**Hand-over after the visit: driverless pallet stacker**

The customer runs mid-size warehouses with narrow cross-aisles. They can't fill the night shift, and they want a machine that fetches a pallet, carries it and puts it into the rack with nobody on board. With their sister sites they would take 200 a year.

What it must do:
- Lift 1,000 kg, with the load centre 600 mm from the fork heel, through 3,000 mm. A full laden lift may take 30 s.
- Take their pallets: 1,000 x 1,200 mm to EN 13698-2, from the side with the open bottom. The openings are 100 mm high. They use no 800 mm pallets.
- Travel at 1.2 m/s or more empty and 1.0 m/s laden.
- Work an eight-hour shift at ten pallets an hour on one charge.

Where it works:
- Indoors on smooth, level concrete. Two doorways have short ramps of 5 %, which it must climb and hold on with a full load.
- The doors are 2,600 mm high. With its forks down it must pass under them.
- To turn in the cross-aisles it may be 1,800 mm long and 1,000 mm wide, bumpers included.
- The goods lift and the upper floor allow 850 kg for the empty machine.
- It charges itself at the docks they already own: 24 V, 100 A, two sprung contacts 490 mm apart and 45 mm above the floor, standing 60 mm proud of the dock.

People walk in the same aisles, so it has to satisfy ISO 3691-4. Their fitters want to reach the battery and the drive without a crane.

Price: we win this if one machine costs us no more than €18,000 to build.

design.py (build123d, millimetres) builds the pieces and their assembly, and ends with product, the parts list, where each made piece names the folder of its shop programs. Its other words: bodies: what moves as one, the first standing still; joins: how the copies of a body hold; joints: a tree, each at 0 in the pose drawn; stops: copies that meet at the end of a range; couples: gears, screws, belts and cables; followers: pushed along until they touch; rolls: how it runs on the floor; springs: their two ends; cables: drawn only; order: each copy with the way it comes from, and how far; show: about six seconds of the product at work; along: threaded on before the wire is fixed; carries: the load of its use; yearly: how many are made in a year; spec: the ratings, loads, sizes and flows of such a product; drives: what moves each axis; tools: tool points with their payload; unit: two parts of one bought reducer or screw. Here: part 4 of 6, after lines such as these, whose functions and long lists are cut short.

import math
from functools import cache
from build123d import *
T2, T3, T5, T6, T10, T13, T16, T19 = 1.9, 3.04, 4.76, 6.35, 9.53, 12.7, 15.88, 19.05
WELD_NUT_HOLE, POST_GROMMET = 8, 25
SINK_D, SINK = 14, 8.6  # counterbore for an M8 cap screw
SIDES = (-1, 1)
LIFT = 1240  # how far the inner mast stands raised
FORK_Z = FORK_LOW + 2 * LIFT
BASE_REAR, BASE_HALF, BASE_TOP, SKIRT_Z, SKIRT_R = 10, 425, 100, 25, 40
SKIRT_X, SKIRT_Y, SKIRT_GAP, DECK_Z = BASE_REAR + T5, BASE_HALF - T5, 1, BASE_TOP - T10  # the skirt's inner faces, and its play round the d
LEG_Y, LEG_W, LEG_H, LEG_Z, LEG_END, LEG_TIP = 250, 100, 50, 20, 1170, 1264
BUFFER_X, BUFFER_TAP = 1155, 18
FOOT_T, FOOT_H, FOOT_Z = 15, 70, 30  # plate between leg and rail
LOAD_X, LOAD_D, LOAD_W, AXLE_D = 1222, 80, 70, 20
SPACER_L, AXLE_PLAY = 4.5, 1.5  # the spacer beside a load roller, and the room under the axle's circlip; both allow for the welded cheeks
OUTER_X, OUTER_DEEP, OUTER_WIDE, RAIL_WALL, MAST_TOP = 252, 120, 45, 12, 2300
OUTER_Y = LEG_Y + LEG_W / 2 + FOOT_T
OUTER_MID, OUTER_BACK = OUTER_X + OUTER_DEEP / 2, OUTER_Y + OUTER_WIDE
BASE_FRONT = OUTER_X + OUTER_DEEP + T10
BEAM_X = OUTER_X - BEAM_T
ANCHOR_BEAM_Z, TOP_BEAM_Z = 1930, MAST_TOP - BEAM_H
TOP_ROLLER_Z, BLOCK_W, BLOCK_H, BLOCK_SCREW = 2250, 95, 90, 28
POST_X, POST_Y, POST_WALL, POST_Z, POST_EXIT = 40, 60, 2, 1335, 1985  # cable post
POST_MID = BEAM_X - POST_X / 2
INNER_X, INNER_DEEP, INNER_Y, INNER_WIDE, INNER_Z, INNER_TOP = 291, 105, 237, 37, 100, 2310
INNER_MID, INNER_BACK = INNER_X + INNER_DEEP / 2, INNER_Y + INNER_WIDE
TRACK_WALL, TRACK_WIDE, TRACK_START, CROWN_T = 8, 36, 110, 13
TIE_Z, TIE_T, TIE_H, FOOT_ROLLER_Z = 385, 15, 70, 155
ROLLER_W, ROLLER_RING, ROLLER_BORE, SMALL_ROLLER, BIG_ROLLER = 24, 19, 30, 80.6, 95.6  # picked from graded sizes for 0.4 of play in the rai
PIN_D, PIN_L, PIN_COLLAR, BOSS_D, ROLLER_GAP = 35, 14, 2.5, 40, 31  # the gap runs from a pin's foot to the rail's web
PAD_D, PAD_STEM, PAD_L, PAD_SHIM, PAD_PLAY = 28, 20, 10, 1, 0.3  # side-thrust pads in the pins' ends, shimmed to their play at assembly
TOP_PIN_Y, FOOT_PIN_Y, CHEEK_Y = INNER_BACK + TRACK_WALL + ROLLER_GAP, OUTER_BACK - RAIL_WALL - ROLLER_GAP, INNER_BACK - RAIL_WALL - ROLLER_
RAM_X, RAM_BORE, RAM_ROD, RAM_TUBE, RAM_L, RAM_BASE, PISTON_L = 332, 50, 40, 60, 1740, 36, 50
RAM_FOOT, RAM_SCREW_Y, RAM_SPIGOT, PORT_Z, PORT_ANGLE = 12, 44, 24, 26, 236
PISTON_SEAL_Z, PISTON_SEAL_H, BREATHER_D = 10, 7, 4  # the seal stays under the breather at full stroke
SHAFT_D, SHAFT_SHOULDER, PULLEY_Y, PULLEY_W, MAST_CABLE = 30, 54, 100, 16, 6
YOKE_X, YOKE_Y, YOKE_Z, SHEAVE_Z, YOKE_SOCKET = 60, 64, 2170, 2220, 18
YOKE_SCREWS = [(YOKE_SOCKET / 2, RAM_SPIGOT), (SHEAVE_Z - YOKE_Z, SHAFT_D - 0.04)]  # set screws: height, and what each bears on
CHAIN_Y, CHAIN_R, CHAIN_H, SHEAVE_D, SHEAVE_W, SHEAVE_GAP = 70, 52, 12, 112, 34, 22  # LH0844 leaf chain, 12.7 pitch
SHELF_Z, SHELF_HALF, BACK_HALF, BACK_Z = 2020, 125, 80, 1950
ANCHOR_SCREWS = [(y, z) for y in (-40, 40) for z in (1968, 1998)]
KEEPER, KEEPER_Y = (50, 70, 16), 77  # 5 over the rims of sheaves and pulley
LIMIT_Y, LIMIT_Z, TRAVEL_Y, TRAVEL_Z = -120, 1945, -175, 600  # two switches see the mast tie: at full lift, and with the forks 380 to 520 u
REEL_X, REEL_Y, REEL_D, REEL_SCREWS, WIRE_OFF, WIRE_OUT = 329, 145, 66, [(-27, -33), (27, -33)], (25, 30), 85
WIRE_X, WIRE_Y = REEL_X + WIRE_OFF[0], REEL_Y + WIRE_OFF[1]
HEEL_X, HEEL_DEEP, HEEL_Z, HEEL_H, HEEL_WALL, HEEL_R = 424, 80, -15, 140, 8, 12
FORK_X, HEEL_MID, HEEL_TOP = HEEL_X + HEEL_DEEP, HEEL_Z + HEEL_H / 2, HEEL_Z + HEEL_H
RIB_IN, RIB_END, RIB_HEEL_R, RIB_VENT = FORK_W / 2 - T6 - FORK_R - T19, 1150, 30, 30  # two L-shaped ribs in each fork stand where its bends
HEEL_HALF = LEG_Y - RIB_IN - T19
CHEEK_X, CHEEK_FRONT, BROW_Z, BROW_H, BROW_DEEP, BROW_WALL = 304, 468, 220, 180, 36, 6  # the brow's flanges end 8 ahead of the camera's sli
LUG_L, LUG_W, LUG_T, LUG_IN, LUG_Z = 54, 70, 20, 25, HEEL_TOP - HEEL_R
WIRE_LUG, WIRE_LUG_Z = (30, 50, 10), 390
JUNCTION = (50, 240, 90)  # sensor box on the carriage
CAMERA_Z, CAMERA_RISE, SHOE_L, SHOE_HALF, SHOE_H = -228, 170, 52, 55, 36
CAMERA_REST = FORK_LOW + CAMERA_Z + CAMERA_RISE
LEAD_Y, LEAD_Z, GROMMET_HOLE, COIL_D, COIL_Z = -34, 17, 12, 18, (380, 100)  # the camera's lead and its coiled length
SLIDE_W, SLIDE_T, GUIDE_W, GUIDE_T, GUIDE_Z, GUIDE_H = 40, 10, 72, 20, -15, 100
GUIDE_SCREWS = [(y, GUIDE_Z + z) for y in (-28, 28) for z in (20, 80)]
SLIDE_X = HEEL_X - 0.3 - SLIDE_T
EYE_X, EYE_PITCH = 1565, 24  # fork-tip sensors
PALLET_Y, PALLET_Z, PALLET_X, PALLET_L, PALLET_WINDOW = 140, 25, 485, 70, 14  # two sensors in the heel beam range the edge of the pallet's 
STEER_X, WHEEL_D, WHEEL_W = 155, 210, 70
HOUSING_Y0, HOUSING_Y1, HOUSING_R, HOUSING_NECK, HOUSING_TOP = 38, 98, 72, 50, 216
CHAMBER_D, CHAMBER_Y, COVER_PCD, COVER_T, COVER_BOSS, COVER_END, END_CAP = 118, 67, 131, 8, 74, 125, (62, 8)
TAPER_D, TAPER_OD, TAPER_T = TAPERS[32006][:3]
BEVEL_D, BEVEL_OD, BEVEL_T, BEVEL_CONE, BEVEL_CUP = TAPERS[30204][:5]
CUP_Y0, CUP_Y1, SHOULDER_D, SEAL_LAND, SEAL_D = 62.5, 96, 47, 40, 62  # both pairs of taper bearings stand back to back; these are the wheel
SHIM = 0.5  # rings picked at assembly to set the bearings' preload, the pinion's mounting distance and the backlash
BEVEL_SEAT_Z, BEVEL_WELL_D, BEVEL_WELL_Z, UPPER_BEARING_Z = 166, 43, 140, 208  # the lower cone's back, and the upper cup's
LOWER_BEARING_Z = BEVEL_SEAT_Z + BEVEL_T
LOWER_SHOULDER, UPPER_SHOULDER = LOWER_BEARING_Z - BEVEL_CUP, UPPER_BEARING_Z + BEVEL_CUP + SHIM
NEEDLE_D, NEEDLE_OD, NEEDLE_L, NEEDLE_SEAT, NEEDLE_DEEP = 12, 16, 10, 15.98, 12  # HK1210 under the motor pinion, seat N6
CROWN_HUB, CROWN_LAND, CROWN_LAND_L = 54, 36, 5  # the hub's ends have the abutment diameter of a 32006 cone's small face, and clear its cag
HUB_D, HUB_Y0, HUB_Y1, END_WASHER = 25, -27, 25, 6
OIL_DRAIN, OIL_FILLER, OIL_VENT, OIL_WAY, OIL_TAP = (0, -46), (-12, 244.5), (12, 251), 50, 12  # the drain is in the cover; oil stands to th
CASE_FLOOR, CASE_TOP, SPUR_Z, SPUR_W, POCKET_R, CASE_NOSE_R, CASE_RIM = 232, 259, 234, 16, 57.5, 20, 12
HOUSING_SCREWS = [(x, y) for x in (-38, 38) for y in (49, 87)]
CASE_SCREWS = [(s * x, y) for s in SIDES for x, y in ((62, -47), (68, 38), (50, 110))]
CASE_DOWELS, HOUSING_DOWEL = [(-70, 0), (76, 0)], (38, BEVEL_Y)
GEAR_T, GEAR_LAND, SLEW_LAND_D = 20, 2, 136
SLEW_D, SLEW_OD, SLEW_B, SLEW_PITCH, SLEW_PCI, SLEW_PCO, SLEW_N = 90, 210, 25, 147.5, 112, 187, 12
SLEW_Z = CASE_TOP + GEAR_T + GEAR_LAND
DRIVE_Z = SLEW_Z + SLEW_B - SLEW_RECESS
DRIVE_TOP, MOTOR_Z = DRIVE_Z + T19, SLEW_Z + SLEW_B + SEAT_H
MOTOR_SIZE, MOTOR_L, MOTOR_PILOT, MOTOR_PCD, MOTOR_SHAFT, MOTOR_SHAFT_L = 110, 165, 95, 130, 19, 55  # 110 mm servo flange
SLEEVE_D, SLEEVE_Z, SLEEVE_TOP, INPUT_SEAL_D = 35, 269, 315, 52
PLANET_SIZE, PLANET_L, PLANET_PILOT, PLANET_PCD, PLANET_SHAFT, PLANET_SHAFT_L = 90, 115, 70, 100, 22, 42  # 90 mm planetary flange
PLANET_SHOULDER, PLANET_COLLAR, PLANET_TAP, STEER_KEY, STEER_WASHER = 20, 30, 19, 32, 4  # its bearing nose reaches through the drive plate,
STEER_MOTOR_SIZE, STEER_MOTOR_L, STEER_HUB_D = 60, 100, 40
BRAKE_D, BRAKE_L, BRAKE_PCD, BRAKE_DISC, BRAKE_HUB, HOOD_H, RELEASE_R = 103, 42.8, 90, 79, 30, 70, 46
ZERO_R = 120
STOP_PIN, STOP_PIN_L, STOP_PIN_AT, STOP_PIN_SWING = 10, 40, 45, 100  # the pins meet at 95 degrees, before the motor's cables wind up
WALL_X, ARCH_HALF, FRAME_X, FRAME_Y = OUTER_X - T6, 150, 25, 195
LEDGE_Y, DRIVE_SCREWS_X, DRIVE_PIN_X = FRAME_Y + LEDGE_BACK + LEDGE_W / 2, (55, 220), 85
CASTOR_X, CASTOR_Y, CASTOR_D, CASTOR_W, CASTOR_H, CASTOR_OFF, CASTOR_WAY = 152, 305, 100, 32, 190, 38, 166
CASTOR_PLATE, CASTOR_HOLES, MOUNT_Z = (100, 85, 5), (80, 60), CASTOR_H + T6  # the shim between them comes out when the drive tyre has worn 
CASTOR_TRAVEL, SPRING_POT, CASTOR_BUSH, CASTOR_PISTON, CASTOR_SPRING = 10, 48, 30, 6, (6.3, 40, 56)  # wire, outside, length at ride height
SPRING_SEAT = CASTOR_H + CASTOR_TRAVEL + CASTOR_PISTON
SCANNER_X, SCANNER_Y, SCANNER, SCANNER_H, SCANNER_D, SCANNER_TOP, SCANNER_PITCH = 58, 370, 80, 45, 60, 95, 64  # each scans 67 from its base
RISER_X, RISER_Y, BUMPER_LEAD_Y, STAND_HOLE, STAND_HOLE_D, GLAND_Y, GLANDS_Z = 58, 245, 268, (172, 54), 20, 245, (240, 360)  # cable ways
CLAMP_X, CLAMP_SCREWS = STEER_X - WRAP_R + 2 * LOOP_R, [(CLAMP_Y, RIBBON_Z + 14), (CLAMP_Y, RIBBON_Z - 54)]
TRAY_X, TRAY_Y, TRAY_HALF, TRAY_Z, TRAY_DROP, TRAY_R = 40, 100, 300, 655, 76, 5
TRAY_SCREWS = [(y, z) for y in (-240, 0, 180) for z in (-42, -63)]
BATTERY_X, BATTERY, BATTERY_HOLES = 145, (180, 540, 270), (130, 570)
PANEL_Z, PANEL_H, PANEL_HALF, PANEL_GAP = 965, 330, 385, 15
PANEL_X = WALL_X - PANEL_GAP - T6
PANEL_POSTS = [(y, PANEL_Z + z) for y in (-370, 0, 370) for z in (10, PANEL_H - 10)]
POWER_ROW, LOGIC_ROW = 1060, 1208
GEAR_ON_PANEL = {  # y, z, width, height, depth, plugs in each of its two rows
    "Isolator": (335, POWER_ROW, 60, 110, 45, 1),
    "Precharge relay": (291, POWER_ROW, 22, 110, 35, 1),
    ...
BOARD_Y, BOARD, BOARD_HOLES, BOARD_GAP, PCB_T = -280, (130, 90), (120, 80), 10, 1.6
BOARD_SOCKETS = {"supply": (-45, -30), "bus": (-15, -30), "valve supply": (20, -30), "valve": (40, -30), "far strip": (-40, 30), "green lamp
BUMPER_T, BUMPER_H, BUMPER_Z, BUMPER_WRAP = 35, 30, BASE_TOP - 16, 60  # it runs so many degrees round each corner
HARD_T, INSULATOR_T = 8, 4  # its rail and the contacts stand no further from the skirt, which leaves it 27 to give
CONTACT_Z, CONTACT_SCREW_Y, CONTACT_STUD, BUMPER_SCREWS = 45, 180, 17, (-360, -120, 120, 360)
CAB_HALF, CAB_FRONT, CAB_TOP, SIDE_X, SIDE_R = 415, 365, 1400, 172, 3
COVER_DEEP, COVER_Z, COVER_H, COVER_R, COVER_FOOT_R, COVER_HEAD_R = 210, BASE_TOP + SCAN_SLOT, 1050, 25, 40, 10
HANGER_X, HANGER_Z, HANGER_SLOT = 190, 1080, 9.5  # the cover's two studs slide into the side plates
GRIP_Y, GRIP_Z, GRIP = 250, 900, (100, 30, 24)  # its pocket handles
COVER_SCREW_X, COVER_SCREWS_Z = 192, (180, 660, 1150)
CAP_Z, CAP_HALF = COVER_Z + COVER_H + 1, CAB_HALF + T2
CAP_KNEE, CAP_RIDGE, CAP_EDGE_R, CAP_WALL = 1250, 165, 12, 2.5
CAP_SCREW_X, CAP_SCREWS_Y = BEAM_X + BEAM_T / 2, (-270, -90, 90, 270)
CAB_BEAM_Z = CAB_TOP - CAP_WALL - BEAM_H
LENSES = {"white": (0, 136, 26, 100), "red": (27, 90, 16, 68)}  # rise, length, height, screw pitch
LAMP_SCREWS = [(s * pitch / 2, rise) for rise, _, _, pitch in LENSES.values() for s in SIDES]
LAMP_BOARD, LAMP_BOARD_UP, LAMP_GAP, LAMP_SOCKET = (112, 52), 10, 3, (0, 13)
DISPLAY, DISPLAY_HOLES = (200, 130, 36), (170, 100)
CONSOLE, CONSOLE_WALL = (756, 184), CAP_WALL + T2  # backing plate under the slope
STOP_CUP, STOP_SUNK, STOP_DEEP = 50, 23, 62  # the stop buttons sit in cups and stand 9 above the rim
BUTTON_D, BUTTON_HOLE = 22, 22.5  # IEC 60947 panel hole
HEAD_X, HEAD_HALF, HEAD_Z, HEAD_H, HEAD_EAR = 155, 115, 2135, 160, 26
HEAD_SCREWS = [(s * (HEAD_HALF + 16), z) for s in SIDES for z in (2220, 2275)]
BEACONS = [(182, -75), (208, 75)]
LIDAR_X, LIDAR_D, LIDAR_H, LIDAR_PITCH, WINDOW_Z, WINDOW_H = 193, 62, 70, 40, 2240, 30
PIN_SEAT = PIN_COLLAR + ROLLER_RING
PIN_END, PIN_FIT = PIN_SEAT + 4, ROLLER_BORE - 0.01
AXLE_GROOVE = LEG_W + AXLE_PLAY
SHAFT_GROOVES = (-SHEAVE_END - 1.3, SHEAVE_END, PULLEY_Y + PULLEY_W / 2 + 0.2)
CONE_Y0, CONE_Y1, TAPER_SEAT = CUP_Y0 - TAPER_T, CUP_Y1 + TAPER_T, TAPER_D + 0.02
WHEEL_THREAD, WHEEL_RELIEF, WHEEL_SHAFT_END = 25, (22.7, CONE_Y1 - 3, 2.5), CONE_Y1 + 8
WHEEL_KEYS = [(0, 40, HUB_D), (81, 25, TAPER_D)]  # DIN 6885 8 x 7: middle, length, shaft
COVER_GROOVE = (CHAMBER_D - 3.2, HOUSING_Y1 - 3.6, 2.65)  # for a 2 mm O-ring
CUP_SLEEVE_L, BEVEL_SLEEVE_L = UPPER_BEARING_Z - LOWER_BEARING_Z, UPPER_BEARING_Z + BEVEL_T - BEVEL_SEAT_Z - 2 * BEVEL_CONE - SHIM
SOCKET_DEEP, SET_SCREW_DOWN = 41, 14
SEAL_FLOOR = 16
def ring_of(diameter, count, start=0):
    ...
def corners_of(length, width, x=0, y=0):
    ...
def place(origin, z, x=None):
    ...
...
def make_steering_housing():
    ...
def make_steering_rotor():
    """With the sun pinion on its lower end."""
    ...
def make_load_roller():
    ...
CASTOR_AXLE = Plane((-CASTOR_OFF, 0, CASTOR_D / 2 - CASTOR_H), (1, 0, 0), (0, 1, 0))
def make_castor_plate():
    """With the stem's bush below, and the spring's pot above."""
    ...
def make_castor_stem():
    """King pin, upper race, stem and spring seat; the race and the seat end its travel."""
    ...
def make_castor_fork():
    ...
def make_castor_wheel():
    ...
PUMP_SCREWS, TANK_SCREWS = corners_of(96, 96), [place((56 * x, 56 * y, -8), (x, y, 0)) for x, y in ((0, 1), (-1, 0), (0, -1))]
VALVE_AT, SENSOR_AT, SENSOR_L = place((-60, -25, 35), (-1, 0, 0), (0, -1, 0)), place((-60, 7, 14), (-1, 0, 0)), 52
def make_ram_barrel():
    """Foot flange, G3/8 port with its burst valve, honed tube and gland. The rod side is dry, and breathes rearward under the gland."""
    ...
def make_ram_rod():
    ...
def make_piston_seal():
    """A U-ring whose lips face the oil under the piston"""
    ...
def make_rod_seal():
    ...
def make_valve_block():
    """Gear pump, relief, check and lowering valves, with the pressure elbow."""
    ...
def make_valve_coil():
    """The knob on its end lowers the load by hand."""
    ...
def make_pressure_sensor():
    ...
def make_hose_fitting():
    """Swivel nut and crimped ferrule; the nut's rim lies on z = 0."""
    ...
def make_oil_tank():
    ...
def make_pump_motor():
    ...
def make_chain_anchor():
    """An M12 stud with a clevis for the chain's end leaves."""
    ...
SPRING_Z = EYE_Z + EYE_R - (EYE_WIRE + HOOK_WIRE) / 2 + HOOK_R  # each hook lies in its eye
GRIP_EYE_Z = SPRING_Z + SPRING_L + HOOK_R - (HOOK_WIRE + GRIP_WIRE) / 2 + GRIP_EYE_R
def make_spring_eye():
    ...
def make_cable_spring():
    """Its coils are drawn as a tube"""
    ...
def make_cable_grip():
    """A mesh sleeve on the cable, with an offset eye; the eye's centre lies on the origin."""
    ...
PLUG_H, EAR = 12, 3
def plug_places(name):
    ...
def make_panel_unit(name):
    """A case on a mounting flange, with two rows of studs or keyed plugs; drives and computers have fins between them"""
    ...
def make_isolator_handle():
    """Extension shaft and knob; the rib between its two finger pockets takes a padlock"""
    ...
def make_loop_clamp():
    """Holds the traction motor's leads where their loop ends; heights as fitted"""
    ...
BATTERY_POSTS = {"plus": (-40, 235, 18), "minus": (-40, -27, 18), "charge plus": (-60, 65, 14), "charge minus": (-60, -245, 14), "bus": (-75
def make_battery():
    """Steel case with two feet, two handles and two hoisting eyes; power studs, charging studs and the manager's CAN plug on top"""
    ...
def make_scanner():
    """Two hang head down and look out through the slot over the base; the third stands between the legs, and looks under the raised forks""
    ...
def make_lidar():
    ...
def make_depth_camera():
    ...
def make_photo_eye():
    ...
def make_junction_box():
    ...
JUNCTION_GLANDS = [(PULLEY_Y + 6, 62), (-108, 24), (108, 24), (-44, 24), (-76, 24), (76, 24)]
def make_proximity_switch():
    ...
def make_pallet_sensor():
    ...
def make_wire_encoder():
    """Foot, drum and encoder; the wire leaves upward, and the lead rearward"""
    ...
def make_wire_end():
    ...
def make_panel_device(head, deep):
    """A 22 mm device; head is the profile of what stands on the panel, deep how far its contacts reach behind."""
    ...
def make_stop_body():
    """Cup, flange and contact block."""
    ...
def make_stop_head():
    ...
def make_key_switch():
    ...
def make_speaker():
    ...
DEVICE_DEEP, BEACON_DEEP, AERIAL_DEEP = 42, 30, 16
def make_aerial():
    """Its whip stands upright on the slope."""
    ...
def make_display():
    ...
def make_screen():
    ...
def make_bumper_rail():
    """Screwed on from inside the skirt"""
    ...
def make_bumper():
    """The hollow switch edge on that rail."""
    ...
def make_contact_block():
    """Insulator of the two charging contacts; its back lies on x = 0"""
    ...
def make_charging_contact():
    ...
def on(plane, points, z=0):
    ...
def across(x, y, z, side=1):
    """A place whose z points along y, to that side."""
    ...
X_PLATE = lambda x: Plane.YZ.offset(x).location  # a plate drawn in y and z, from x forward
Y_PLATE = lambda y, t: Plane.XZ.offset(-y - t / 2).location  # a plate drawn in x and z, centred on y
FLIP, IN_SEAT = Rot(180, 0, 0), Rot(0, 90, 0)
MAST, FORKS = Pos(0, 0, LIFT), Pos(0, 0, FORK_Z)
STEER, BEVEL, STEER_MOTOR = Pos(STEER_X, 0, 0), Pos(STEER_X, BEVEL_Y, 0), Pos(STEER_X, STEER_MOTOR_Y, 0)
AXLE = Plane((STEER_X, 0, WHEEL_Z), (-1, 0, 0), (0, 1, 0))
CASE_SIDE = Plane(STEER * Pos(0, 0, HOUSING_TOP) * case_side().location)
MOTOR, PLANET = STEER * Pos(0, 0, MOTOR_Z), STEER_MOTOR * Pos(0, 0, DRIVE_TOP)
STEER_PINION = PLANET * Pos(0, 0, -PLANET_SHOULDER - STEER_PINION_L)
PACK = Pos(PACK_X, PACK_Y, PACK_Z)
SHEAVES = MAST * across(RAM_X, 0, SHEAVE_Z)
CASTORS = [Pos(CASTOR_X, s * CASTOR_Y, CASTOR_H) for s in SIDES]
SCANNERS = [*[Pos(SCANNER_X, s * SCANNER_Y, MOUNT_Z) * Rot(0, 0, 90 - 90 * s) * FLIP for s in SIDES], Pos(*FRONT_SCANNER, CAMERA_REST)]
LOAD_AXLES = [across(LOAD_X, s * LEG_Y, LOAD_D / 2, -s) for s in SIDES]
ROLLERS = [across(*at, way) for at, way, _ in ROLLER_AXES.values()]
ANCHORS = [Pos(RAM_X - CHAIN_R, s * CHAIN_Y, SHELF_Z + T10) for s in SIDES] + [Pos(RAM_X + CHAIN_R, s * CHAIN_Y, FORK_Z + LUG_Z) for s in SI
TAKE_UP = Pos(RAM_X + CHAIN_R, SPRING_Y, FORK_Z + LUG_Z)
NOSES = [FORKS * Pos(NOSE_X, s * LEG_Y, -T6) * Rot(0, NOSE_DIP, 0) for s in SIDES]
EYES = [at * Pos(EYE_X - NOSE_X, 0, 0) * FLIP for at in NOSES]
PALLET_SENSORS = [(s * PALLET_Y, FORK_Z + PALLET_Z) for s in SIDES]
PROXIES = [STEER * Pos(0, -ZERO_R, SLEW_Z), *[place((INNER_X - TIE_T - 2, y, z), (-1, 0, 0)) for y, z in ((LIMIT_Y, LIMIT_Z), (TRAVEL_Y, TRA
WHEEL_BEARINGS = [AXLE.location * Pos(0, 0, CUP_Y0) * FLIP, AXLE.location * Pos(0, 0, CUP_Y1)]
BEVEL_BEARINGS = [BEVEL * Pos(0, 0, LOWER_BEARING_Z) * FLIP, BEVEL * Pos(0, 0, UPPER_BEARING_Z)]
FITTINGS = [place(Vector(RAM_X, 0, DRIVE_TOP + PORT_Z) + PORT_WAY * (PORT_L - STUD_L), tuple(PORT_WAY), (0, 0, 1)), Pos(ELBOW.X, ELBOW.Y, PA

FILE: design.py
SHOE = FORKS * Pos(SLIDE_X + SLIDE_T, 0, CAMERA_Z)
JUNCTION_AT = Vector(JUNCTION_SCREWS[0][0], 0, FORK_Z + BROW_Z + BROW_H)
ROOF = Plane.XY.offset(HEAD_Z + HEAD_H)
LAMP_BOARD_Z = -CAP_WALL - LAMP_GAP - PCB_T
rearward = lambda x, points: [place((x, y, z), (-1, 0, 0), (0, -1, 0)) for y, z in points]
forward = lambda x, points: [place((x, y, z), (1, 0, 0)) for y, z in points]
upright = lambda z, points: [Pos(x, y, z) for x, y in points]
either_way = lambda z, t: [Pos(0, 0, z + t / 2) * Rot(90 - 90 * s, 0, 0) * Pos(0, 0, -t / 2) for s in SIDES]  # a plate drawn for the far side is turned over for the near one
heel_at = lambda y: FORKS * Pos(HEEL_X + HEEL_DEEP / 2, y, HEEL_MID) * Plane.XZ.location
unit_at = lambda name: rearward(PANEL_X, [GEAR_ON_PANEL[name][:2]])[0]
BOARD_AT = rearward(PANEL_X - BOARD_GAP, [(BOARD_Y, LOGIC_ROW)])[0]

if __name__ == "__main__":
    leg, leg_cheek, front_plate, frame_plate, castor_mount = make_leg(), make_leg_cheek(), make_front_plate(), make_frame_plate(), make_castor_mount()
    outer_rail, inner_rail, track_rail, roller_boss, roller_block = make_outer_rail(), make_inner_rail(), make_track_rail(), make_roller_boss(), make_roller_block()
    foot_plate, deck, skirt_lug, ledge, keeper, heel_stub, pad = make_foot_plate(), make_deck(), make_skirt_lug(), make_ledge(), make_chain_keeper(), make_heel_stub(), make_thrust_pad()
    carriage_cheek, chain_lug, fork, nose_plate, nose_cheek = make_carriage_cheek(), make_chain_lug(), make_fork(), make_nose_plate(), make_nose_cheek()
    outer_rib, inner_rib, roller_pin, sheave, anchor, rod_seal = make_outer_rib(), make_inner_rib(), make_roller_pin(), make_sheave(), make_chain_anchor(), make_rod_seal()
    load_axle, spacer, load_roller, castor_plate, castor_fork, castor_wheel = make_load_axle(), make_roller_spacer(), make_load_roller(), make_castor_plate(), make_castor_fork(), make_castor_wheel()
    castor_shim, castor_stem, castor_spring = make_castor_shim(), make_castor_stem(), make_tube(CASTOR_SPRING[1] - 2 * CASTOR_SPRING[0], *CASTOR_SPRING[1:])
    dowel, spring_pin, tapping_screw, gland, fitting, cover_grip = make_dowel(6, 16), make_spring_pin(), make_tapping_screw(), make_gland(), make_hose_fitting(), make_cover_grip()
    scanner, eye, proximity, contact, aerial, stop_head = make_scanner(), make_photo_eye(), make_proximity_switch(), make_charging_contact(), make_aerial(), make_stop_head()
    white_lens, red_lens, lamp_board, lamp_spacer = make_white_lens(), make_red_lens(), make_lamp_board(), make_tube(3.2, 6, LAMP_GAP)
    stop_body, beacon = make_stop_body(), make_panel_device([(29, 0), (29, 4), (27, 4), (27, 16, 6)], BEACON_DEEP)
    panel_post, board_post, ring_nut, thin_nut = make_standoff(6, 10, PANEL_GAP, 8), make_standoff(3, 5.5, BOARD_GAP, 6), make_nut(BUTTON_D, 27, 6), make_nut(12, 17, 4)
    screw, weld_nut, post_grommet, heel_spacer, pallet_sensor, oil_plug = make_cap_screw, make_weld_nut(), make_grommet(POST_GROMMET, 19), make_heel_spacer(), make_pallet_sensor(), make_oil_plug()
    assembly = Compound(children=[
        # Chassis and fixed mast
        *[Pos(OUTER_X, s * LEG_Y, LEG_Z) * leg for s in SIDES],  # Leg
        *[Pos(BUFFER_X, s * LEG_Y, LEG_Z + LEG_H) * make_fork_buffer() for s in SIDES],  # Fork buffer
        *[Pos(OUTER_X, s * (OUTER_Y - FOOT_T / 2), FOOT_Z) * foot_plate for s in SIDES],  # Foot plate
        *[Pos(LOAD_X, 0, LOAD_D / 2) * Y_PLATE(s * LEG_Y + t * (LEG_W - T10) / 2, T10) * leg_cheek for s in SIDES for t in SIDES],  # Leg cheek
        X_PLATE(RAM_X - T16 / 2) * make_ram_stand(),  # Ram stand-1
        Pos(0, 0, DRIVE_Z) * make_ram_seat(),  # Ram seat-1
        Pos(0, 0, CAMERA_REST - T13) * make_camera_stop(),  # Camera stop-1
        X_PLATE(WALL_X) * make_bulkhead(),  # Bulkhead-1
        *[Y_PLATE(s * (ARCH_HALF - T3 / 2), T3) * make_gear_guard() for s in SIDES],  # Gear guard
        *[Pos(OUTER_MID, s * OUTER_BACK, LEG_Z) * Rot(0, 0, 90 + 90 * s) * outer_rail for s in SIDES],  # Outer rail
        Pos(BEAM_X, 0, CAB_BEAM_Z) * make_cabinet_beam(),  # Cabinet beam-1
        Pos(BEAM_X, 0, ANCHOR_BEAM_Z) * make_anchor_beam(),  # Anchor beam-1
        Pos(BEAM_X, 0, TOP_BEAM_Z) * make_top_beam(),  # Top beam-1
        Pos(POST_MID, 0, POST_Z) * make_cable_post(),  # Cable post-1
        X_PLATE(OUTER_X) * make_mast_guard(),  # Mast guard-1
        *[at * make_tube(6.4, 12, 1.6) for at in forward(OUTER_X + T3, GUARD_SCREWS)],  # Guard washer
        *[at * make_button_screw(6, 12) for at in forward(OUTER_X + T3 + 1.6, GUARD_SCREWS)],  # Guard screw
        *[at * deck for at in either_way(DECK_Z, T10)],  # Deck
        *[seat.location * Pos(0, 0, -T5) * skirt_lug for seat in SKIRT_SEATS],  # Skirt lug
        Location() * make_skirt(),  # Skirt-1
        *[seat.location * make_sunk_screw(6, 16) for seat in SKIRT_SEATS],  # Skirt screw
        *[place((BASE_FRONT - T10 / 2 - s * T10 / 2, 0, 0), (s, 0, 0), (0, s, 0)) * front_plate for s in SIDES],  # Front plate
        *[Y_PLATE(s * (FRAME_Y + T10 / 2), T10) * frame_plate for s in SIDES],  # Frame plate
        *[Pos(0, s * LEDGE_Y, DRIVE_Z) * ledge for s in SIDES],  # Ledge
        *[at * castor_mount for at in either_way(MOUNT_Z, T10)],  # Castor mount
        Pos(0, 0, COVER_Z) * make_near_side_plate(),  # Near side plate-1
        Pos(0, 0, COVER_Z) * make_far_side_plate(),  # Far side plate-1
        # Load rollers and castors
        *[at * load_roller for at in LOAD_AXLES],  # Load roller
        *[at * Pos(0, 0, z) * make_outer_ring(*B6204) for at in LOAD_AXLES for z in (-LOAD_W / 2, LOAD_W / 2 - 14)],  # Load bearing outer ring
        *[at * Pos(0, 0, z) * make_inner_ring(*B6204) for at in LOAD_AXLES for z in (-LOAD_W / 2, LOAD_W / 2 - 14)],  # Load bearing inner ring
        *[at * Pos(0, 0, z) * spacer for at in LOAD_AXLES for z in (-LOAD_W / 2 - SPACER_L, LOAD_W / 2)],  # Roller spacer
        *[at * Pos(0, 0, -LEG_W / 2) * load_axle for at in LOAD_AXLES],  # Load axle
        *[at * Pos(0, 0, AXLE_GROOVE - LEG_W / 2) * make_circlip(20) for at in LOAD_AXLES],  # Axle circlip
        *[Pos(LOAD_X, s * LEG_Y + t * (LEG_W - T10) / 2, LEG_Z) * FLIP * make_set_screw(5, 10) for s in SIDES for t in SIDES],  # Axle set screw
        *[at * castor_shim for at in CASTORS],  # Castor shim
        *[at * castor_plate for at in CASTORS],  # Castor plate
        *[Pos(CASTOR_X, s * CASTOR_Y, SPRING_SEAT) * castor_spring for s in SIDES],  # Castor spring
        *[at * castor_stem for at in CASTORS],  # Castor stem
        *[at * castor_fork for at in CASTORS],  # Castor fork
        *[at * Pos(CASTOR_AXLE.origin) * Rot(0, 0, 90) * castor_wheel for at in CASTORS],  # Castor wheel
        *[at * Pos(x, y, -CASTOR_PLATE[2]) * FLIP * screw(8, 20) for at in CASTORS for x, y in corners_of(*CASTOR_HOLES)],  # Castor screw
        # Drive module
        STEER * Pos(0, 0, DRIVE_Z) * make_drive_plate(),  # Drive plate-1
        *[STEER * at * spring_pin for at in upright(DRIVE_TOP - STOP_PIN_L, DRIVE_PINS)],  # Plate pin
        *[STEER * at * screw(12, 40) for at in upright(DRIVE_TOP, DRIVE_SCREWS)],  # Drive screw
        AXLE.location * make_gear_housing(),  # Gear housing-1
        AXLE.location * Pos(0, 0, HOUSING_Y0 + 0.5) * make_oil_seal(SEAL_LAND, SEAL_D),  # Wheel seal-1
        *[at * make_taper_cup(32006) for at in WHEEL_BEARINGS],  # Wheel bearing cup
        *[at * make_taper_cone(32006) for at in WHEEL_BEARINGS],  # Wheel bearing cone
        *[AXLE.location * Pos(0, 0, y) * make_tube(30.1, CROWN_LAND, SHIM) for y in (CUP_Y0, CUP_Y1 - SHIM)],  # Crown shim
        AXLE.location * make_wheel_shaft(),  # Wheel shaft-1
        AXLE.location * Pos(0, 0, CONE_Y1) * make_shaft_nut(WHEEL_THREAD),  # Wheel shaft nut-1
        AXLE.location * Pos(HUB_D / 2 - 4, 0, WHEEL_KEYS[0][0]) * IN_SEAT * make_key(8, 7, WHEEL_KEYS[0][1]),  # Wheel key-1
        AXLE.location * Pos(TAPER_D / 2 - 4, 0, WHEEL_KEYS[1][0]) * IN_SEAT * make_key(8, 7, WHEEL_KEYS[1][1]),  # Crown key-1
        AXLE.location * make_crown_wheel(),  # Crown wheel-1
        AXLE.location * make_gear_cover(),  # Gear cover-1
        AXLE.location * Pos(0, 0, COVER_END) * make_end_cap(),  # End cap-1
        AXLE.location * Pos(0, 0, COVER_GROOVE[1] + COVER_GROOVE[2] / 2) * make_o_ring(),  # Cover O-ring-1
        *[at * screw(6, 20) for at in on(AXLE, ring_of(COVER_PCD, 6), HOUSING_Y1 + COVER_T)],  # Gear cover screw
        *[at * oil_plug for at in on(AXLE, [OIL_DRAIN], HOUSING_Y1 + COVER_T) + on(CASE_SIDE, [OIL_FILLER])],  # Oil plug
        on(CASE_SIDE, [OIL_VENT])[0] * make_vent_plug(),  # Vent plug-1
        AXLE.location * make_wheel_centre(),  # Wheel centre-1
        AXLE.location * make_tyre(),  # Tyre-1
        AXLE.location * Pos(0, 0, HUB_Y0 - END_WASHER) * make_tube(10.5, 36, END_WASHER),  # Wheel washer-1
        AXLE.location * Pos(0, 0, HUB_Y0 - END_WASHER) * FLIP * screw(10, 30),  # Wheel screw-1
        BEVEL * make_bevel_pinion(),  # Bevel pinion-1
        *[at * make_taper_cup(30204) for at in BEVEL_BEARINGS],  # Bevel bearing cup
        *[at * make_taper_cone(30204) for at in BEVEL_BEARINGS],  # Bevel bearing cone
        BEVEL * Pos(0, 0, BEVEL_SEAT_Z + BEVEL_CONE) * make_bevel_sleeve(),  # Bevel sleeve-1
        *[BEVEL * Pos(0, 0, BEVEL_SEAT_Z + z) * make_tube(20.1, 28, SHIM) for z in (-SHIM, BEVEL_CONE + BEVEL_SLEEVE_L)],  # Pinion shim
        BEVEL * Pos(0, 0, LOWER_BEARING_Z) * make_cup_sleeve(),  # Cup sleeve-1
        BEVEL * Pos(0, 0, UPPER_SHOULDER - SHIM) * make_tube(BEVEL_WELL_D, BEVEL_OD - 0.1, SHIM),  # Bevel shim-1
        STEER * Pos(0, 0, HOUSING_TOP) * make_gear_case(),  # Gear case-1
        STEER * Pos(0, 0, CASE_FLOOR - NEEDLE_DEEP) * make_needle_bearing(),  # Needle bearing-1
        *[STEER * at * dowel for at in upright(HOUSING_TOP - 8, [HOUSING_DOWEL]) + upright(CASE_TOP - 8, CASE_DOWELS)],  # Dowel
        *[STEER * at * screw(8, 25) for at in upright(CASE_FLOOR - SINK, HOUSING_SCREWS)],  # Housing screw
        BEVEL * Pos(6.5, 0, SPUR_Z + 1) * IN_SEAT * make_key(6, 6, 20),  # Spur key-1
        BEVEL * Pos(0, 0, SPUR_Z) * make_spur_wheel(),  # Spur wheel-1
        BEVEL * Pos(0, 0, SPUR_Z + SPUR_W) * make_shaft_nut(BEVEL_D),  # Pinion nut-1
        STEER * Pos(0, 0, CASE_TOP) * make_steering_gear(),  # Steering gear-1
        *[STEER * at * screw(8, 25) for at in upright(CASE_TOP + GEAR_T - SINK, CASE_SCREWS)],  # Case screw
        STEER * Pos(0, 0, CASE_TOP + SEAL_FLOOR + 7) * FLIP * make_oil_seal(SLEEVE_D, INPUT_SEAL_D),  # Input seal-1
        STEER * Pos(0, 0, SLEW_Z) * make_slew_outer_ring(),  # Slewing outer ring-1
        STEER * Pos(0, 0, SLEW_Z) * make_slew_inner_ring(),  # Slewing inner ring-1
        *[STEER * at * FLIP * screw(8, 30) for at in upright(SLEW_Z + SINK, ring_of(SLEW_PCO, SLEW_N))],  # Outer ring screw
        STEER * Pos(0, 0, SLEW_Z + SLEW_B) * make_motor_seat(),  # Motor seat-1
        *[STEER * at * screw(8, 55) for at in upright(MOTOR_Z - SINK, ring_of(SLEW_PCI, SLEW_N))],  # Inner ring screw
        MOTOR * make_traction_housing(),  # Traction stator-1
        MOTOR * make_winding(96, 56, 22, MOTOR_L - 22),  # Traction winding-1
        MOTOR * make_traction_rotor(),  # Traction rotor-1
        MOTOR * Pos(0, 0, MOTOR_L) * make_brake_disc(),  # Brake disc-1
        MOTOR * Pos(0, 0, MOTOR_L) * make_brake_coil(),  # Brake coil-1
        MOTOR * Pos(0, 0, MOTOR_L + BRAKE_L) * make_encoder_head(56, 15),  # Traction encoder-1
        MOTOR * Pos(0, 0, MOTOR_L) * make_traction_hood(),  # Traction hood-1
        *[at * screw(8, 25) for at in on(Plane(MOTOR), ring_of(MOTOR_PCD, 4, 45), 12)],  # Traction motor screw
        STEER * Pos(0, 0, SPUR_Z) * make_motor_pinion(),  # Motor pinion-1
        STEER * Pos(MOTOR_SHAFT / 2 - 3.5, 0, SLEEVE_TOP - 14) * IN_SEAT * make_key(6, 6, 25),  # Pinion key-1
        across(STEER_X, -SLEEVE_D / 2, SLEEVE_TOP - SET_SCREW_DOWN, -1) * make_set_screw(6, 8),  # Motor set screw-1
        PLANET * make_planet_housing(),  # Steering gearbox-1
        PLANET * make_planet_carrier(),  # Steering output-1
        PLANET * Pos(0, 0, PLANET_L) * make_steering_housing(),  # Steering stator-1
        PLANET * Pos(0, 0, PLANET_L) * make_winding(52, 30, 14, STEER_MOTOR_L - 14),  # Steering winding-1
        PLANET * Pos(0, 0, PLANET_L) * make_steering_rotor(),  # Steering rotor-1
        PLANET * Pos(0, 0, PLANET_L + STEER_MOTOR_L) * make_encoder_head(40, 12),  # Steering encoder-1
        PLANET * Pos(0, 0, PLANET_L + STEER_MOTOR_L) * make_steering_hood(),  # Steering hood-1
        *[at * screw(6, 20) for at in on(Plane(PLANET), ring_of(PLANET_PCD, 4, 45), 10)],  # Steering motor screw
        PLANET * Pos(PLANET_SHAFT / 2 - 3.5, 0, -PLANET_SHOULDER - PLANET_SHAFT_L / 2) * IN_SEAT * make_key(6, 6, STEER_KEY),  # Steering key-1
        STEER_PINION * make_steering_pinion(),  # Steering pinion-1
        STEER_PINION * Pos(0, 0, -STEER_WASHER) * make_tube(8.4, PLANET_COLLAR, STEER_WASHER),  # Steering washer-1
        STEER_PINION * Pos(0, 0, -STEER_WASHER) * FLIP * screw(8, 20),  # Steering end screw-1
        *[STEER * at * spring_pin for at in upright(CASE_TOP, STOP_PINS[:1]) + upright(DRIVE_TOP - STOP_PIN_L, STOP_PINS[1:])],  # Stop pin
        *[at * proximity for at in PROXIES],  # Proximity switch
        *[at * thin_nut for at in (STEER * Pos(0, -ZERO_R, DRIVE_TOP), *rearward(BEAM_X, [(LIMIT_Y, LIMIT_Z)]), *rearward(WALL_X, [(TRAVEL_Y, TRAVEL_Z)]))],  # Switch nut
        Location() * make_loop_clamp(),  # Loop clamp-1
        *[at * screw(6, 35) for at in rearward(CLAMP_X - 8, CLAMP_SCREWS)],  # Clamp screw
        # Inner mast and rollers
        *[MAST * Pos(INNER_MID, s * INNER_BACK, INNER_Z) * Rot(0, 0, 90 + 90 * s) * inner_rail for s in SIDES],  # Inner rail
        *[MAST * Pos(INNER_MID, s * INNER_BACK, INNER_Z + TRACK_START) * Rot(0, 0, 90 - 90 * s) * track_rail for s in SIDES],  # Track rail
        MAST * Pos(INNER_MID, 0, INNER_TOP - CROWN_T) * make_mast_crown(),  # Mast crown-1
        *[MAST * Pos(RAM_X, s * KEEPER_Y, INNER_TOP - CROWN_T) * keeper for s in SIDES],  # Chain keeper
        MAST * Pos(INNER_X, 0, TIE_Z) * make_mast_tie(),  # Mast tie-1
        MAST * Pos(RAM_X, 0, YOKE_Z) * make_yoke(),  # Yoke-1
        *[at * roller_boss for at in ROLLERS[2:4]],  # Roller boss
        *[MAST * across(INNER_MID, s * (INNER_BACK - RAIL_WALL), z, -s) * make_tube(10.5, 20, 2) for z in STOPS_Z for s in SIDES],  # Stop washer
        *[MAST * across(INNER_MID, s * (INNER_BACK - RAIL_WALL - 2), z, -s) * screw(10, 12) for z in STOPS_Z for s in SIDES],  # Stop screw
        *[at * roller_block for at in ROLLERS[:2]],  # Roller block
        *[at * make_tube(30.1, 42, PIN_COLLAR) for at in ROLLERS[:2]],  # Support ring
        *[across(OUTER_MID, s * OUTER_BACK, TOP_ROLLER_Z + t * BLOCK_SCREW, s) * make_sunk_screw(10, 30) for s in SIDES for t in SIDES],  # Block screw
        *[at * roller_pin for at in ROLLERS[4:]],  # Roller pin
        *[at * Pos(0, 0, PIN_COLLAR) * make_inner_ring(*MAST_BEARING) for at in ROLLERS[:2] + ROLLERS[4:]],  # Guide roller hub
        *[at * Pos(0, 0, PIN_COLLAR) * make_outer_ring(*MAST_BEARING[:2], SMALL_ROLLER, ROLLER_RING, ROLLER_W) for at in ROLLERS[:2] + ROLLERS[4:]],  # Guide roller
        *[at * Pos(0, 0, PIN_COLLAR) * make_inner_ring(*MAST_BEARING) for at in ROLLERS[2:4]],  # Foot roller hub
        *[at * Pos(0, 0, PIN_COLLAR) * make_outer_ring(*MAST_BEARING[:2], BIG_ROLLER, ROLLER_RING, ROLLER_W) for at in ROLLERS[2:4]],  # Foot roller
        *[at * Pos(0, 0, PIN_SEAT) * make_circlip(30) for at in ROLLERS],  # Roller circlip

        *[at * Pos(0, 0, PIN_END) * make_tube(20.1, PAD_D, PAD_SHIM) for at in ROLLERS],  # Pad shim
        *[at * Pos(0, 0, PIN_END + PAD_SHIM) * pad for at in ROLLERS],  # Thrust pad
        # Cylinder, sheaves and chain ends
        Pos(RAM_X, 0, DRIVE_TOP) * make_ram_barrel(),  # Cylinder barrel-1
        MAST * Pos(RAM_X, 0, DRIVE_TOP + RAM_BASE) * make_ram_rod(),  # Cylinder rod-1
        MAST * Pos(RAM_X, 0, DRIVE_TOP + RAM_BASE + PISTON_SEAL_Z) * make_piston_seal(),  # Piston seal-1
        *[Pos(RAM_X, 0, DRIVE_TOP + RAM_L - z) * rod_seal for z in (40, 10)],  # Rod seal
        *[Pos(RAM_X, s * RAM_SCREW_Y, DRIVE_TOP + RAM_FOOT) * screw(8, 25) for s in SIDES],  # Cylinder screw
        *[MAST * forward(RAM_X + d / 2 + 16, [(0, YOKE_Z + z)])[0] * make_set_screw(8, 16) for z, d in YOKE_SCREWS],  # Yoke set screw
        SHEAVES * make_sheave_shaft(),  # Sheave shaft-1
        *[SHEAVES * Pos(0, 0, s * CHAIN_Y) * sheave for s in SIDES],  # Sheave
        *[SHEAVES * Pos(0, 0, s * CHAIN_Y + z) * make_outer_ring(*B6205) for s in SIDES for z in (-16, 1)],  # Sheave bearing outer ring
        *[SHEAVES * Pos(0, 0, s * CHAIN_Y + z) * make_inner_ring(*B6205) for s in SIDES for z in (-16, 1)],  # Sheave bearing inner ring
        SHEAVES * Pos(0, 0, PULLEY_Y) * make_cable_pulley(),  # Cable pulley-1
        *[SHEAVES * Pos(0, 0, z + 0.05) * make_circlip(25) for z in SHAFT_GROOVES],  # Sheave circlip
        X_PLATE(OUTER_X) * make_anchor_back(),  # Anchor back-1
        Pos(RAM_X, 0, SHELF_Z) * make_anchor_shelf(),  # Anchor shelf-1
        *[at * screw(10, 25) for at in forward(OUTER_X + T10, ANCHOR_SCREWS)],  # Anchor screw
        *[at * anchor for at in ANCHORS],  # Chain anchor
        *[at * make_nut(12, 18, 10.8) for at in ANCHORS],  # Anchor lock nut
        *[at * Pos(0, 0, -t - 10.8) * make_nut(12, 18, 10.8) for at, t in zip(ANCHORS, (T10, T10, LUG_T, LUG_T))],  # Anchor nut
        *[at * gland for at in (Pos(RAM_X - CHAIN_R, PULLEY_Y, SHELF_Z + T10), *rearward(WALL_X, BULKHEAD_GLANDS))],  # Cable gland
        TAKE_UP * make_spring_eye(),  # Spring eye-1
        TAKE_UP * Pos(0, 0, SPRING_Z) * make_cable_spring(),  # Cable spring-1
        TAKE_UP * Pos(0, 0, GRIP_EYE_Z) * make_cable_grip(),  # Cable grip-1
        Pos(REEL_X, REEL_Y, DRIVE_TOP) * make_wire_encoder(),  # Height encoder-1
        *[Pos(REEL_X, REEL_Y, 0) * at * screw(5, 16) for at in upright(DRIVE_TOP + 5, REEL_SCREWS)],  # Encoder screw
        FORKS * Pos(WIRE_X, WIRE_Y, WIRE_LUG_Z) * make_wire_end(),  # Wire end-1
        PACK * make_valve_block(),  # Valve block-1
        PACK * make_oil_tank(),  # Oil tank-1
        PACK * Pos(0, 0, 70) * make_pump_motor(),  # Pump motor-1
        *[PACK * at * screw(6, 20) for at in upright(80, PUMP_SCREWS)],  # Pump screw
        *[PACK * at * screw(5, 12) for at in TANK_SCREWS],  # Tank screw
        PACK * VALVE_AT * make_valve_coil(),  # Lowering valve-1
        PACK * SENSOR_AT * make_pressure_sensor(),  # Pressure sensor-1
        *[at * fitting for at in FITTINGS],  # Hose fitting
        *[at * screw(6, 16) for at in rearward(WALL_X - 10, PACK_SCREWS)],  # Pack screw
        # Carriage and forks
        heel_at(0) * make_heel_beam(),  # Heel beam-1
        *[heel_at(s * (LEG_Y - RIB_IN + CHEEK_Y - T19) / 2) * heel_spacer for s in SIDES],  # Heel spacer
        *[heel_at(s * (LEG_Y + RIB_IN + CHEEK_Y) / 2) * heel_stub for s in SIDES],  # Heel stub
        *[FORKS * Y_PLATE(s * (CHEEK_Y - T19 / 2), T19) * carriage_cheek for s in SIDES],  # Carriage cheek
        FORKS * place((CHEEK_FRONT, 0, BROW_Z + BROW_H / 2), (0, -1, 0), (0, 0, 1)) * make_brow_beam(),  # Brow beam-1
        *[at * Pos(0, 0, -LUG_T / 2) * Rot(90 - 90 * s, 0, 0) * chain_lug for at, s in zip(ANCHORS[2:], SIDES)],  # Chain lug
        FORKS * Pos(WIRE_X, WIRE_Y, WIRE_LUG_Z) * make_wire_lug(),  # Wire lug-1
        *[FORKS * Pos(FORK_X, s * LEG_Y, 0) * fork for s in SIDES],  # Fork
        *[FORKS * Y_PLATE(s * (LEG_Y + RIB_IN + T19 / 2), T19) * outer_rib for s in SIDES],  # Outer rib
        *[FORKS * Y_PLATE(s * (LEG_Y - RIB_IN - T19 / 2), T19) * inner_rib for s in SIDES],  # Inner rib
        *[at * nose_plate for at in NOSES],  # Nose plate
        *[at * Pos(0, t * (NOSE_HALF - T6 * math.cos(NOSE_ANGLE)), 0) * Rot(0, 0, -t * math.degrees(NOSE_ANGLE)) * Y_PLATE(t * T6 / 2, T6) * nose_cheek for at in NOSES for t in SIDES],  # Nose cheek
        *[at * eye for at in EYES],  # Photo eye
        *[at * Pos(0, s * EYE_PITCH / 2, 14) * screw(4, 20) for at in EYES for s in SIDES],  # Eye screw
        *[at * pallet_sensor for at in rearward(PALLET_X, PALLET_SENSORS)],  # Pallet sensor
        *[at * thin_nut for at in rearward(HEEL_X, PALLET_SENSORS)],  # Sensor nut
        FORKS * X_PLATE(HEEL_X) * make_slide_guide(),  # Slide guide-1
        *[FORKS * at * screw(6, 30) for at in rearward(HEEL_X - GUIDE_T, GUIDE_SCREWS)],  # Guide screw
        FORKS * X_PLATE(SLIDE_X) * make_slide_bar(),  # Slide bar-1
        FORKS * rearward(SLIDE_X, [(0, SLIDE_STOP_Z)])[0] * screw(6, 10),  # Slide stop-1
        SHOE * make_camera_shoe(),  # Camera shoe-1
        *[FORKS * at * make_button_screw(5, 10) for at in forward(SLIDE_X + SLIDE_T + T2, SHOE_SCREWS)],  # Shoe screw
        SHOE * forward(T2 / 2, [(LEAD_Y, LEAD_Z)])[0] * make_grommet(GROMMET_HOLE, 8),  # Grommet-1
        SHOE * Pos(24, 0, T2) * make_depth_camera(),  # Depth camera-1
        *[SHOE * Pos(24, s * 22.5, 0) * FLIP * screw(3, 8) for s in SIDES],  # Camera screw
        Pos(JUNCTION_AT) * make_junction_box(),  # Junction box-1
        *[at * screw(5, 10) for at in upright(JUNCTION_AT.Z + 4, JUNCTION_SCREWS)],  # Junction screw
        # Battery and electrics
        Pos(0, TRAY_Y, TRAY_Z) * make_battery_tray(),  # Battery tray-1
        *[Pos(0, TRAY_Y, TRAY_Z) * at * screw(6, 12) for at in rearward(WALL_X - T5, TRAY_SCREWS)],  # Tray screw
        Pos(BATTERY_X, TRAY_Y, TRAY_Z) * make_battery(),  # Battery-1
        *[at * screw(6, 16) for at in upright(TRAY_Z + 5, corners_of(*BATTERY_HOLES, BATTERY_X, TRAY_Y))],  # Battery screw
        *[at * FLIP * weld_nut for at in upright(TRAY_Z - T5, corners_of(*BATTERY_HOLES, BATTERY_X, TRAY_Y))],  # Tray nut
        *[at * panel_post for at in rearward(WALL_X, PANEL_POSTS)],  # Panel post
        X_PLATE(PANEL_X) * make_electrical_panel(),  # Electrical panel-1
        *[at * screw(6, 16) for at in rearward(PANEL_X, PANEL_POSTS)],  # Panel screw
        unit_at("Isolator") * make_panel_unit("Isolator"),  # Isolator-1
        unit_at("Isolator") * make_isolator_handle(),  # Isolator handle-1
        unit_at("Precharge relay") * make_panel_unit("Precharge relay"),  # Precharge relay-1
        unit_at("Main fuse") * make_panel_unit("Main fuse"),  # Main fuse-1
        unit_at("Contactor") * make_panel_unit("Contactor"),  # Contactor-1
        unit_at("Fuse block") * make_panel_unit("Fuse block"),  # Fuse block-1
        unit_at("Traction drive") * make_panel_unit("Traction drive"),  # Traction drive-1
        unit_at("Steering drive") * make_panel_unit("Steering drive"),  # Steering drive-1
        unit_at("Pump controller") * make_panel_unit("Pump controller"),  # Pump controller-1
        unit_at("Converter") * make_panel_unit("Converter"),  # Converter-1
        unit_at("Safety controller") * make_panel_unit("Safety controller"),  # Safety controller-1
        unit_at("Computer") * make_panel_unit("Computer"),  # Computer-1
        unit_at("Supply buffer") * make_panel_unit("Supply buffer"),  # Supply buffer-1
        unit_at("Tilt sensor") * make_panel_unit("Tilt sensor"),  # Tilt sensor-1
        *[at * screw(5, 10) for name in GEAR_ON_PANEL for at in rearward(PANEL_X - EAR, unit_screws(name))],  # Unit screw
        *[at * board_post for at in rearward(PANEL_X, BOARD_POSTS)],  # Board post
        BOARD_AT * make_interface_board(),  # Interface board-1
        *[at * screw(3, 6) for at in rearward(PANEL_X - BOARD_GAP - PCB_T, BOARD_POSTS)],  # Board screw
        *[at * scanner for at in SCANNERS],  # Safety scanner
        *[at * Pos(x, y, SCANNER_H) * screw(4, 55) for at in SCANNERS for x, y in scanner_screws()],  # Scanner screw
        Pos(BASE_REAR, 0, BUMPER_Z) * make_bumper(),  # Bumper-1
        Pos(BASE_REAR, 0, BUMPER_Z) * make_bumper_rail(),  # Bumper rail-1
        *[at * make_button_screw(5, 12) for at in forward(SKIRT_X, [(y, BUMPER_Z) for y in BUMPER_SCREWS])],  # Bumper screw
        Pos(BASE_REAR, 0, CONTACT_Z) * make_contact_block(),  # Contact block-1
        *[Pos(BASE_REAR, s * RISER_Y, CONTACT_Z) * contact for s in SIDES],  # Charging contact
        *[at * make_nut(8, 13, 6.8) for at in forward(SKIRT_X + 2, [(s * RISER_Y, CONTACT_Z) for s in SIDES])],  # Contact nut
        *[at * make_button_screw(5, 10) for at in rearward(BASE_REAR - INSULATOR_T, skirt_taps())],  # Contact screw
        # Mast head
        Pos(0, 0, HEAD_Z) * X_PLATE(HEAD_X) * make_head_housing(),  # Head housing-1
        *[at * make_button_screw(5, 12) for at in rearward(BEAM_X - T2, HEAD_SCREWS)],  # Head screw
        on(ROOF, [(LIDAR_X, 0)], -T2)[0] * FLIP * make_lidar(),  # Navigation lidar-1
        *[at * make_button_screw(4, 10) for at in on(ROOF, [(LIDAR_X, s * LIDAR_PITCH / 2) for s in SIDES])],  # Lidar screw
        *[at * post_grommet for at in (*[across(POST_MID, s * (POST_Y - POST_WALL) / 2, POST_EXIT) for s in SIDES], Pos(POST_MID, 0, HEAD_Z + T2 / 2))],  # Post grommet
        on(ROOF, BEACONS)[0] * beacon,  # Green lamp-1
        on(ROOF, BEACONS)[1] * beacon,  # White lamp-1
        *[at * ring_nut for at in on(ROOF, BEACONS, -T2 - 6)],  # Lamp nut
        # Covers
        Pos(0, 0, COVER_Z) * make_blue_cover(),  # Blue cover-1
        *[across(HANGER_X, s * CAB_HALF, HANGER_Z, -s) * make_weld_stud() for s in SIDES],  # Cover stud
        *[at * cover_grip for at in rearward(0, [(s * GRIP_Y, GRIP_Z) for s in SIDES])],  # Cover grip
        *[across(COVER_SCREW_X, s * CAP_HALF, z, s) * make_button_screw(6, 10) for s in SIDES for z in COVER_SCREWS_Z],  # Cover screw
        *[across(COVER_SCREW_X, s * (CAB_HALF - T3), z, -s) * weld_nut for s in SIDES for z in COVER_SCREWS_Z],  # Cover nut
        Location() * make_cap(),  # Cap-1
        *[Pos(CAP_SCREW_X, y, CAB_TOP) * make_tube(5.3, 10, 1) for y in CAP_SCREWS_Y],  # Cap washer
        *[Pos(CAP_SCREW_X, y, CAB_TOP + 1) * make_button_screw(5, 12) for y in CAP_SCREWS_Y],  # Cap screw
        SLOPE.location * Pos(0, 0, -CONSOLE_WALL) * make_console_plate(),  # Console plate-1
        *[cap_side(s).location * white_lens for s in SIDES],  # White lens
        *[cap_side(s).location * Pos(0, LENSES["red"][0], 0) * red_lens for s in SIDES],  # Red lens
        *[cap_side(s).location * Pos(0, 0, LAMP_BOARD_Z) * lamp_board for s in SIDES],  # Lamp board
        *[at * lamp_spacer for s in SIDES for at in on(cap_side(s), LAMP_SCREWS, LAMP_BOARD_Z + PCB_T)],  # Lamp spacer
        *[at * FLIP * tapping_screw for s in SIDES for at in on(cap_side(s), LAMP_SCREWS, LAMP_BOARD_Z)],  # Lens screw
        SLOPE.location * make_display(),  # Display-1
        SLOPE.location * make_screen(),  # Screen-1
        *[at * FLIP * make_button_screw(4, 12) for at in on(SLOPE, corners_of(*DISPLAY_HOLES), -CONSOLE_WALL)],  # Display screw
        *[at * stop_body for at in on(SLOPE, STOP_BUTTONS)],  # Stop button
        *[at * stop_head for at in on(SLOPE, STOP_BUTTONS, -STOP_SUNK)],  # Stop button head
        *[at * make_nut(STOP_CUP, 60, 7) for at in on(SLOPE, STOP_BUTTONS, -CONSOLE_WALL - 7)],  # Stop button nut
        on(SLOPE, BUTTONS)[0] * make_key_switch(),  # Key switch-1
        on(SLOPE, BUTTONS)[1] * make_panel_device([(29, 0), (29, 7, 1), (22, 7), (22, 10, 1)], DEVICE_DEEP),  # Reset button-1
        on(SLOPE, BUTTONS)[2] * make_speaker(),  # Speaker-1
        *[at * ring_nut for at in on(SLOPE, BUTTONS, -CONSOLE_WALL - 6)],  # Button nut
        *[at * aerial for at in on(SLOPE, AERIALS)],  # Aerial
        *[at * thin_nut for at in on(SLOPE, AERIALS, -CONSOLE_WALL - 4)],  # Aerial nut
    ])


# ================================================================ Cables, chains and hose
def cable(d, colour, *corners, body="chassis", bend=None):
    """Straight runs between corners, with bends of 3.1 diameters unless given; a body's name among the corners carries those after it."""
    stations = []
    for corner in corners:
        if isinstance(corner, str):
            body = corner
        else:
            stations.append((body, Vector(corner)))
    ways = [(b[1] - a[1]).normalized() for a, b in zip(stations, stations[1:])]
    through = [(*stations[0], ways[0])]
    for (carrier, corner), before, after in zip(stations[1:], ways, ways[1:]):
        reach = (bend or 3.1 * d) * math.tan(math.radians(before.get_angle(after)) / 2)
        through += [(carrier, corner - before * reach, before), (carrier, corner + after * reach, after)] if reach > 0.01 else [(carrier, corner, after)]
    return drawn(d, f"{colour} rubber", [*through, (*stations[-1], ways[-1])])


def drawn(d, finish, through):
    return {"d": d, "finish": finish, "through": [[body, [round(v, 2) for v in at], [round(v, 4) for v in way]] for body, at, way in through]}


def over_sheave(y):
    """Up on the mast's side, over the top and down to the carriage."""
    return [("inner mast", (RAM_X - CHAIN_R * math.cos(a), y, SHEAVE_Z + LIFT + CHAIN_R * math.sin(a)), (math.sin(a), 0, math.cos(a))) for a in (math.radians(30 * k) for k in range(7))]


def plug(name, k, row, lane, pin=0):
    """From a plug of a unit on the panel, or from its pin that lies so far off its middle, straight back to x = lane."""
    top = (unit_at(name) * Pos(*plug_places(name)[k, row], GEAR_ON_PANEL[name][4] + PLUG_H) * Pos(pin, 0, 0)).position
    return [top, Vector(lane, top.Y, top.Z)]


def socket(name, lane, pin=0):
    """The same from a socket on the interface board."""
    pad = (BOARD_AT * Pos(*BOARD_SOCKETS[name], PCB_T) * Pos(pin, 0, 0)).position
    return [pad, Vector(lane, pad.Y, pad.Z)]


def link(d, colour, lane, arch, *ends):
    """Between two plugs or sockets, in the plane x = lane; its middle is raised by arch, to clear other leads."""
    a, b = [socket(end, lane) if isinstance(end, str) else plug(*end[:3], lane, *end[3:]) for end in ends]
    return cable(d, colour, *a, *[(a[1] + b[1]) / 2 + (0, 0, arch)] * bool(arch), *b[::-1])


def post(name, z):
    x, y, _ = BATTERY_POSTS[name]
    return [Vector(BATTERY_X + x, TRAY_Y + y, h) for h in (TRAY_Z + BATTERY[2] + 14, z)]


def to_cap(d, colour, start, at, deep, more):
    """To the back of a device on the cap's slope, which lies deep behind it."""
    return cable(d, colour, *start, *[SLOPE.from_local_coords((*at, -z)) for z in (deep + more, deep)])


def up_post(start, level, x, y):
    """From the panel, at that level under the cable post, into its foot; x counts from the post's middle."""
    return [*start, (start[1].X, y, POST_Z - level), (POST_MID + x, y, POST_Z - level)]


LOW_ROW, UNDER_TRAY, NEAR_LANE, FAR_LANE = plug("Isolator", 0, -1, 0)[0].Z, TRAY_Z - 15, TRAY_Y - TRAY_HALF - 10, TRAY_Y + TRAY_HALF + 6
STEER_HOOD_Z, SAFETY = DRIVE_TOP + PLANET_L + STEER_MOTOR_L + 26 + 16, "Safety controller"
GLANDS = [JUNCTION_AT + (-JUNCTION[0] / 2 - 6, y, z) for y, z in JUNCTION_GLANDS]
CARRIAGE_LANE, FORK_LANE = GLANDS[0].X - 14, HEEL_HALF - 5
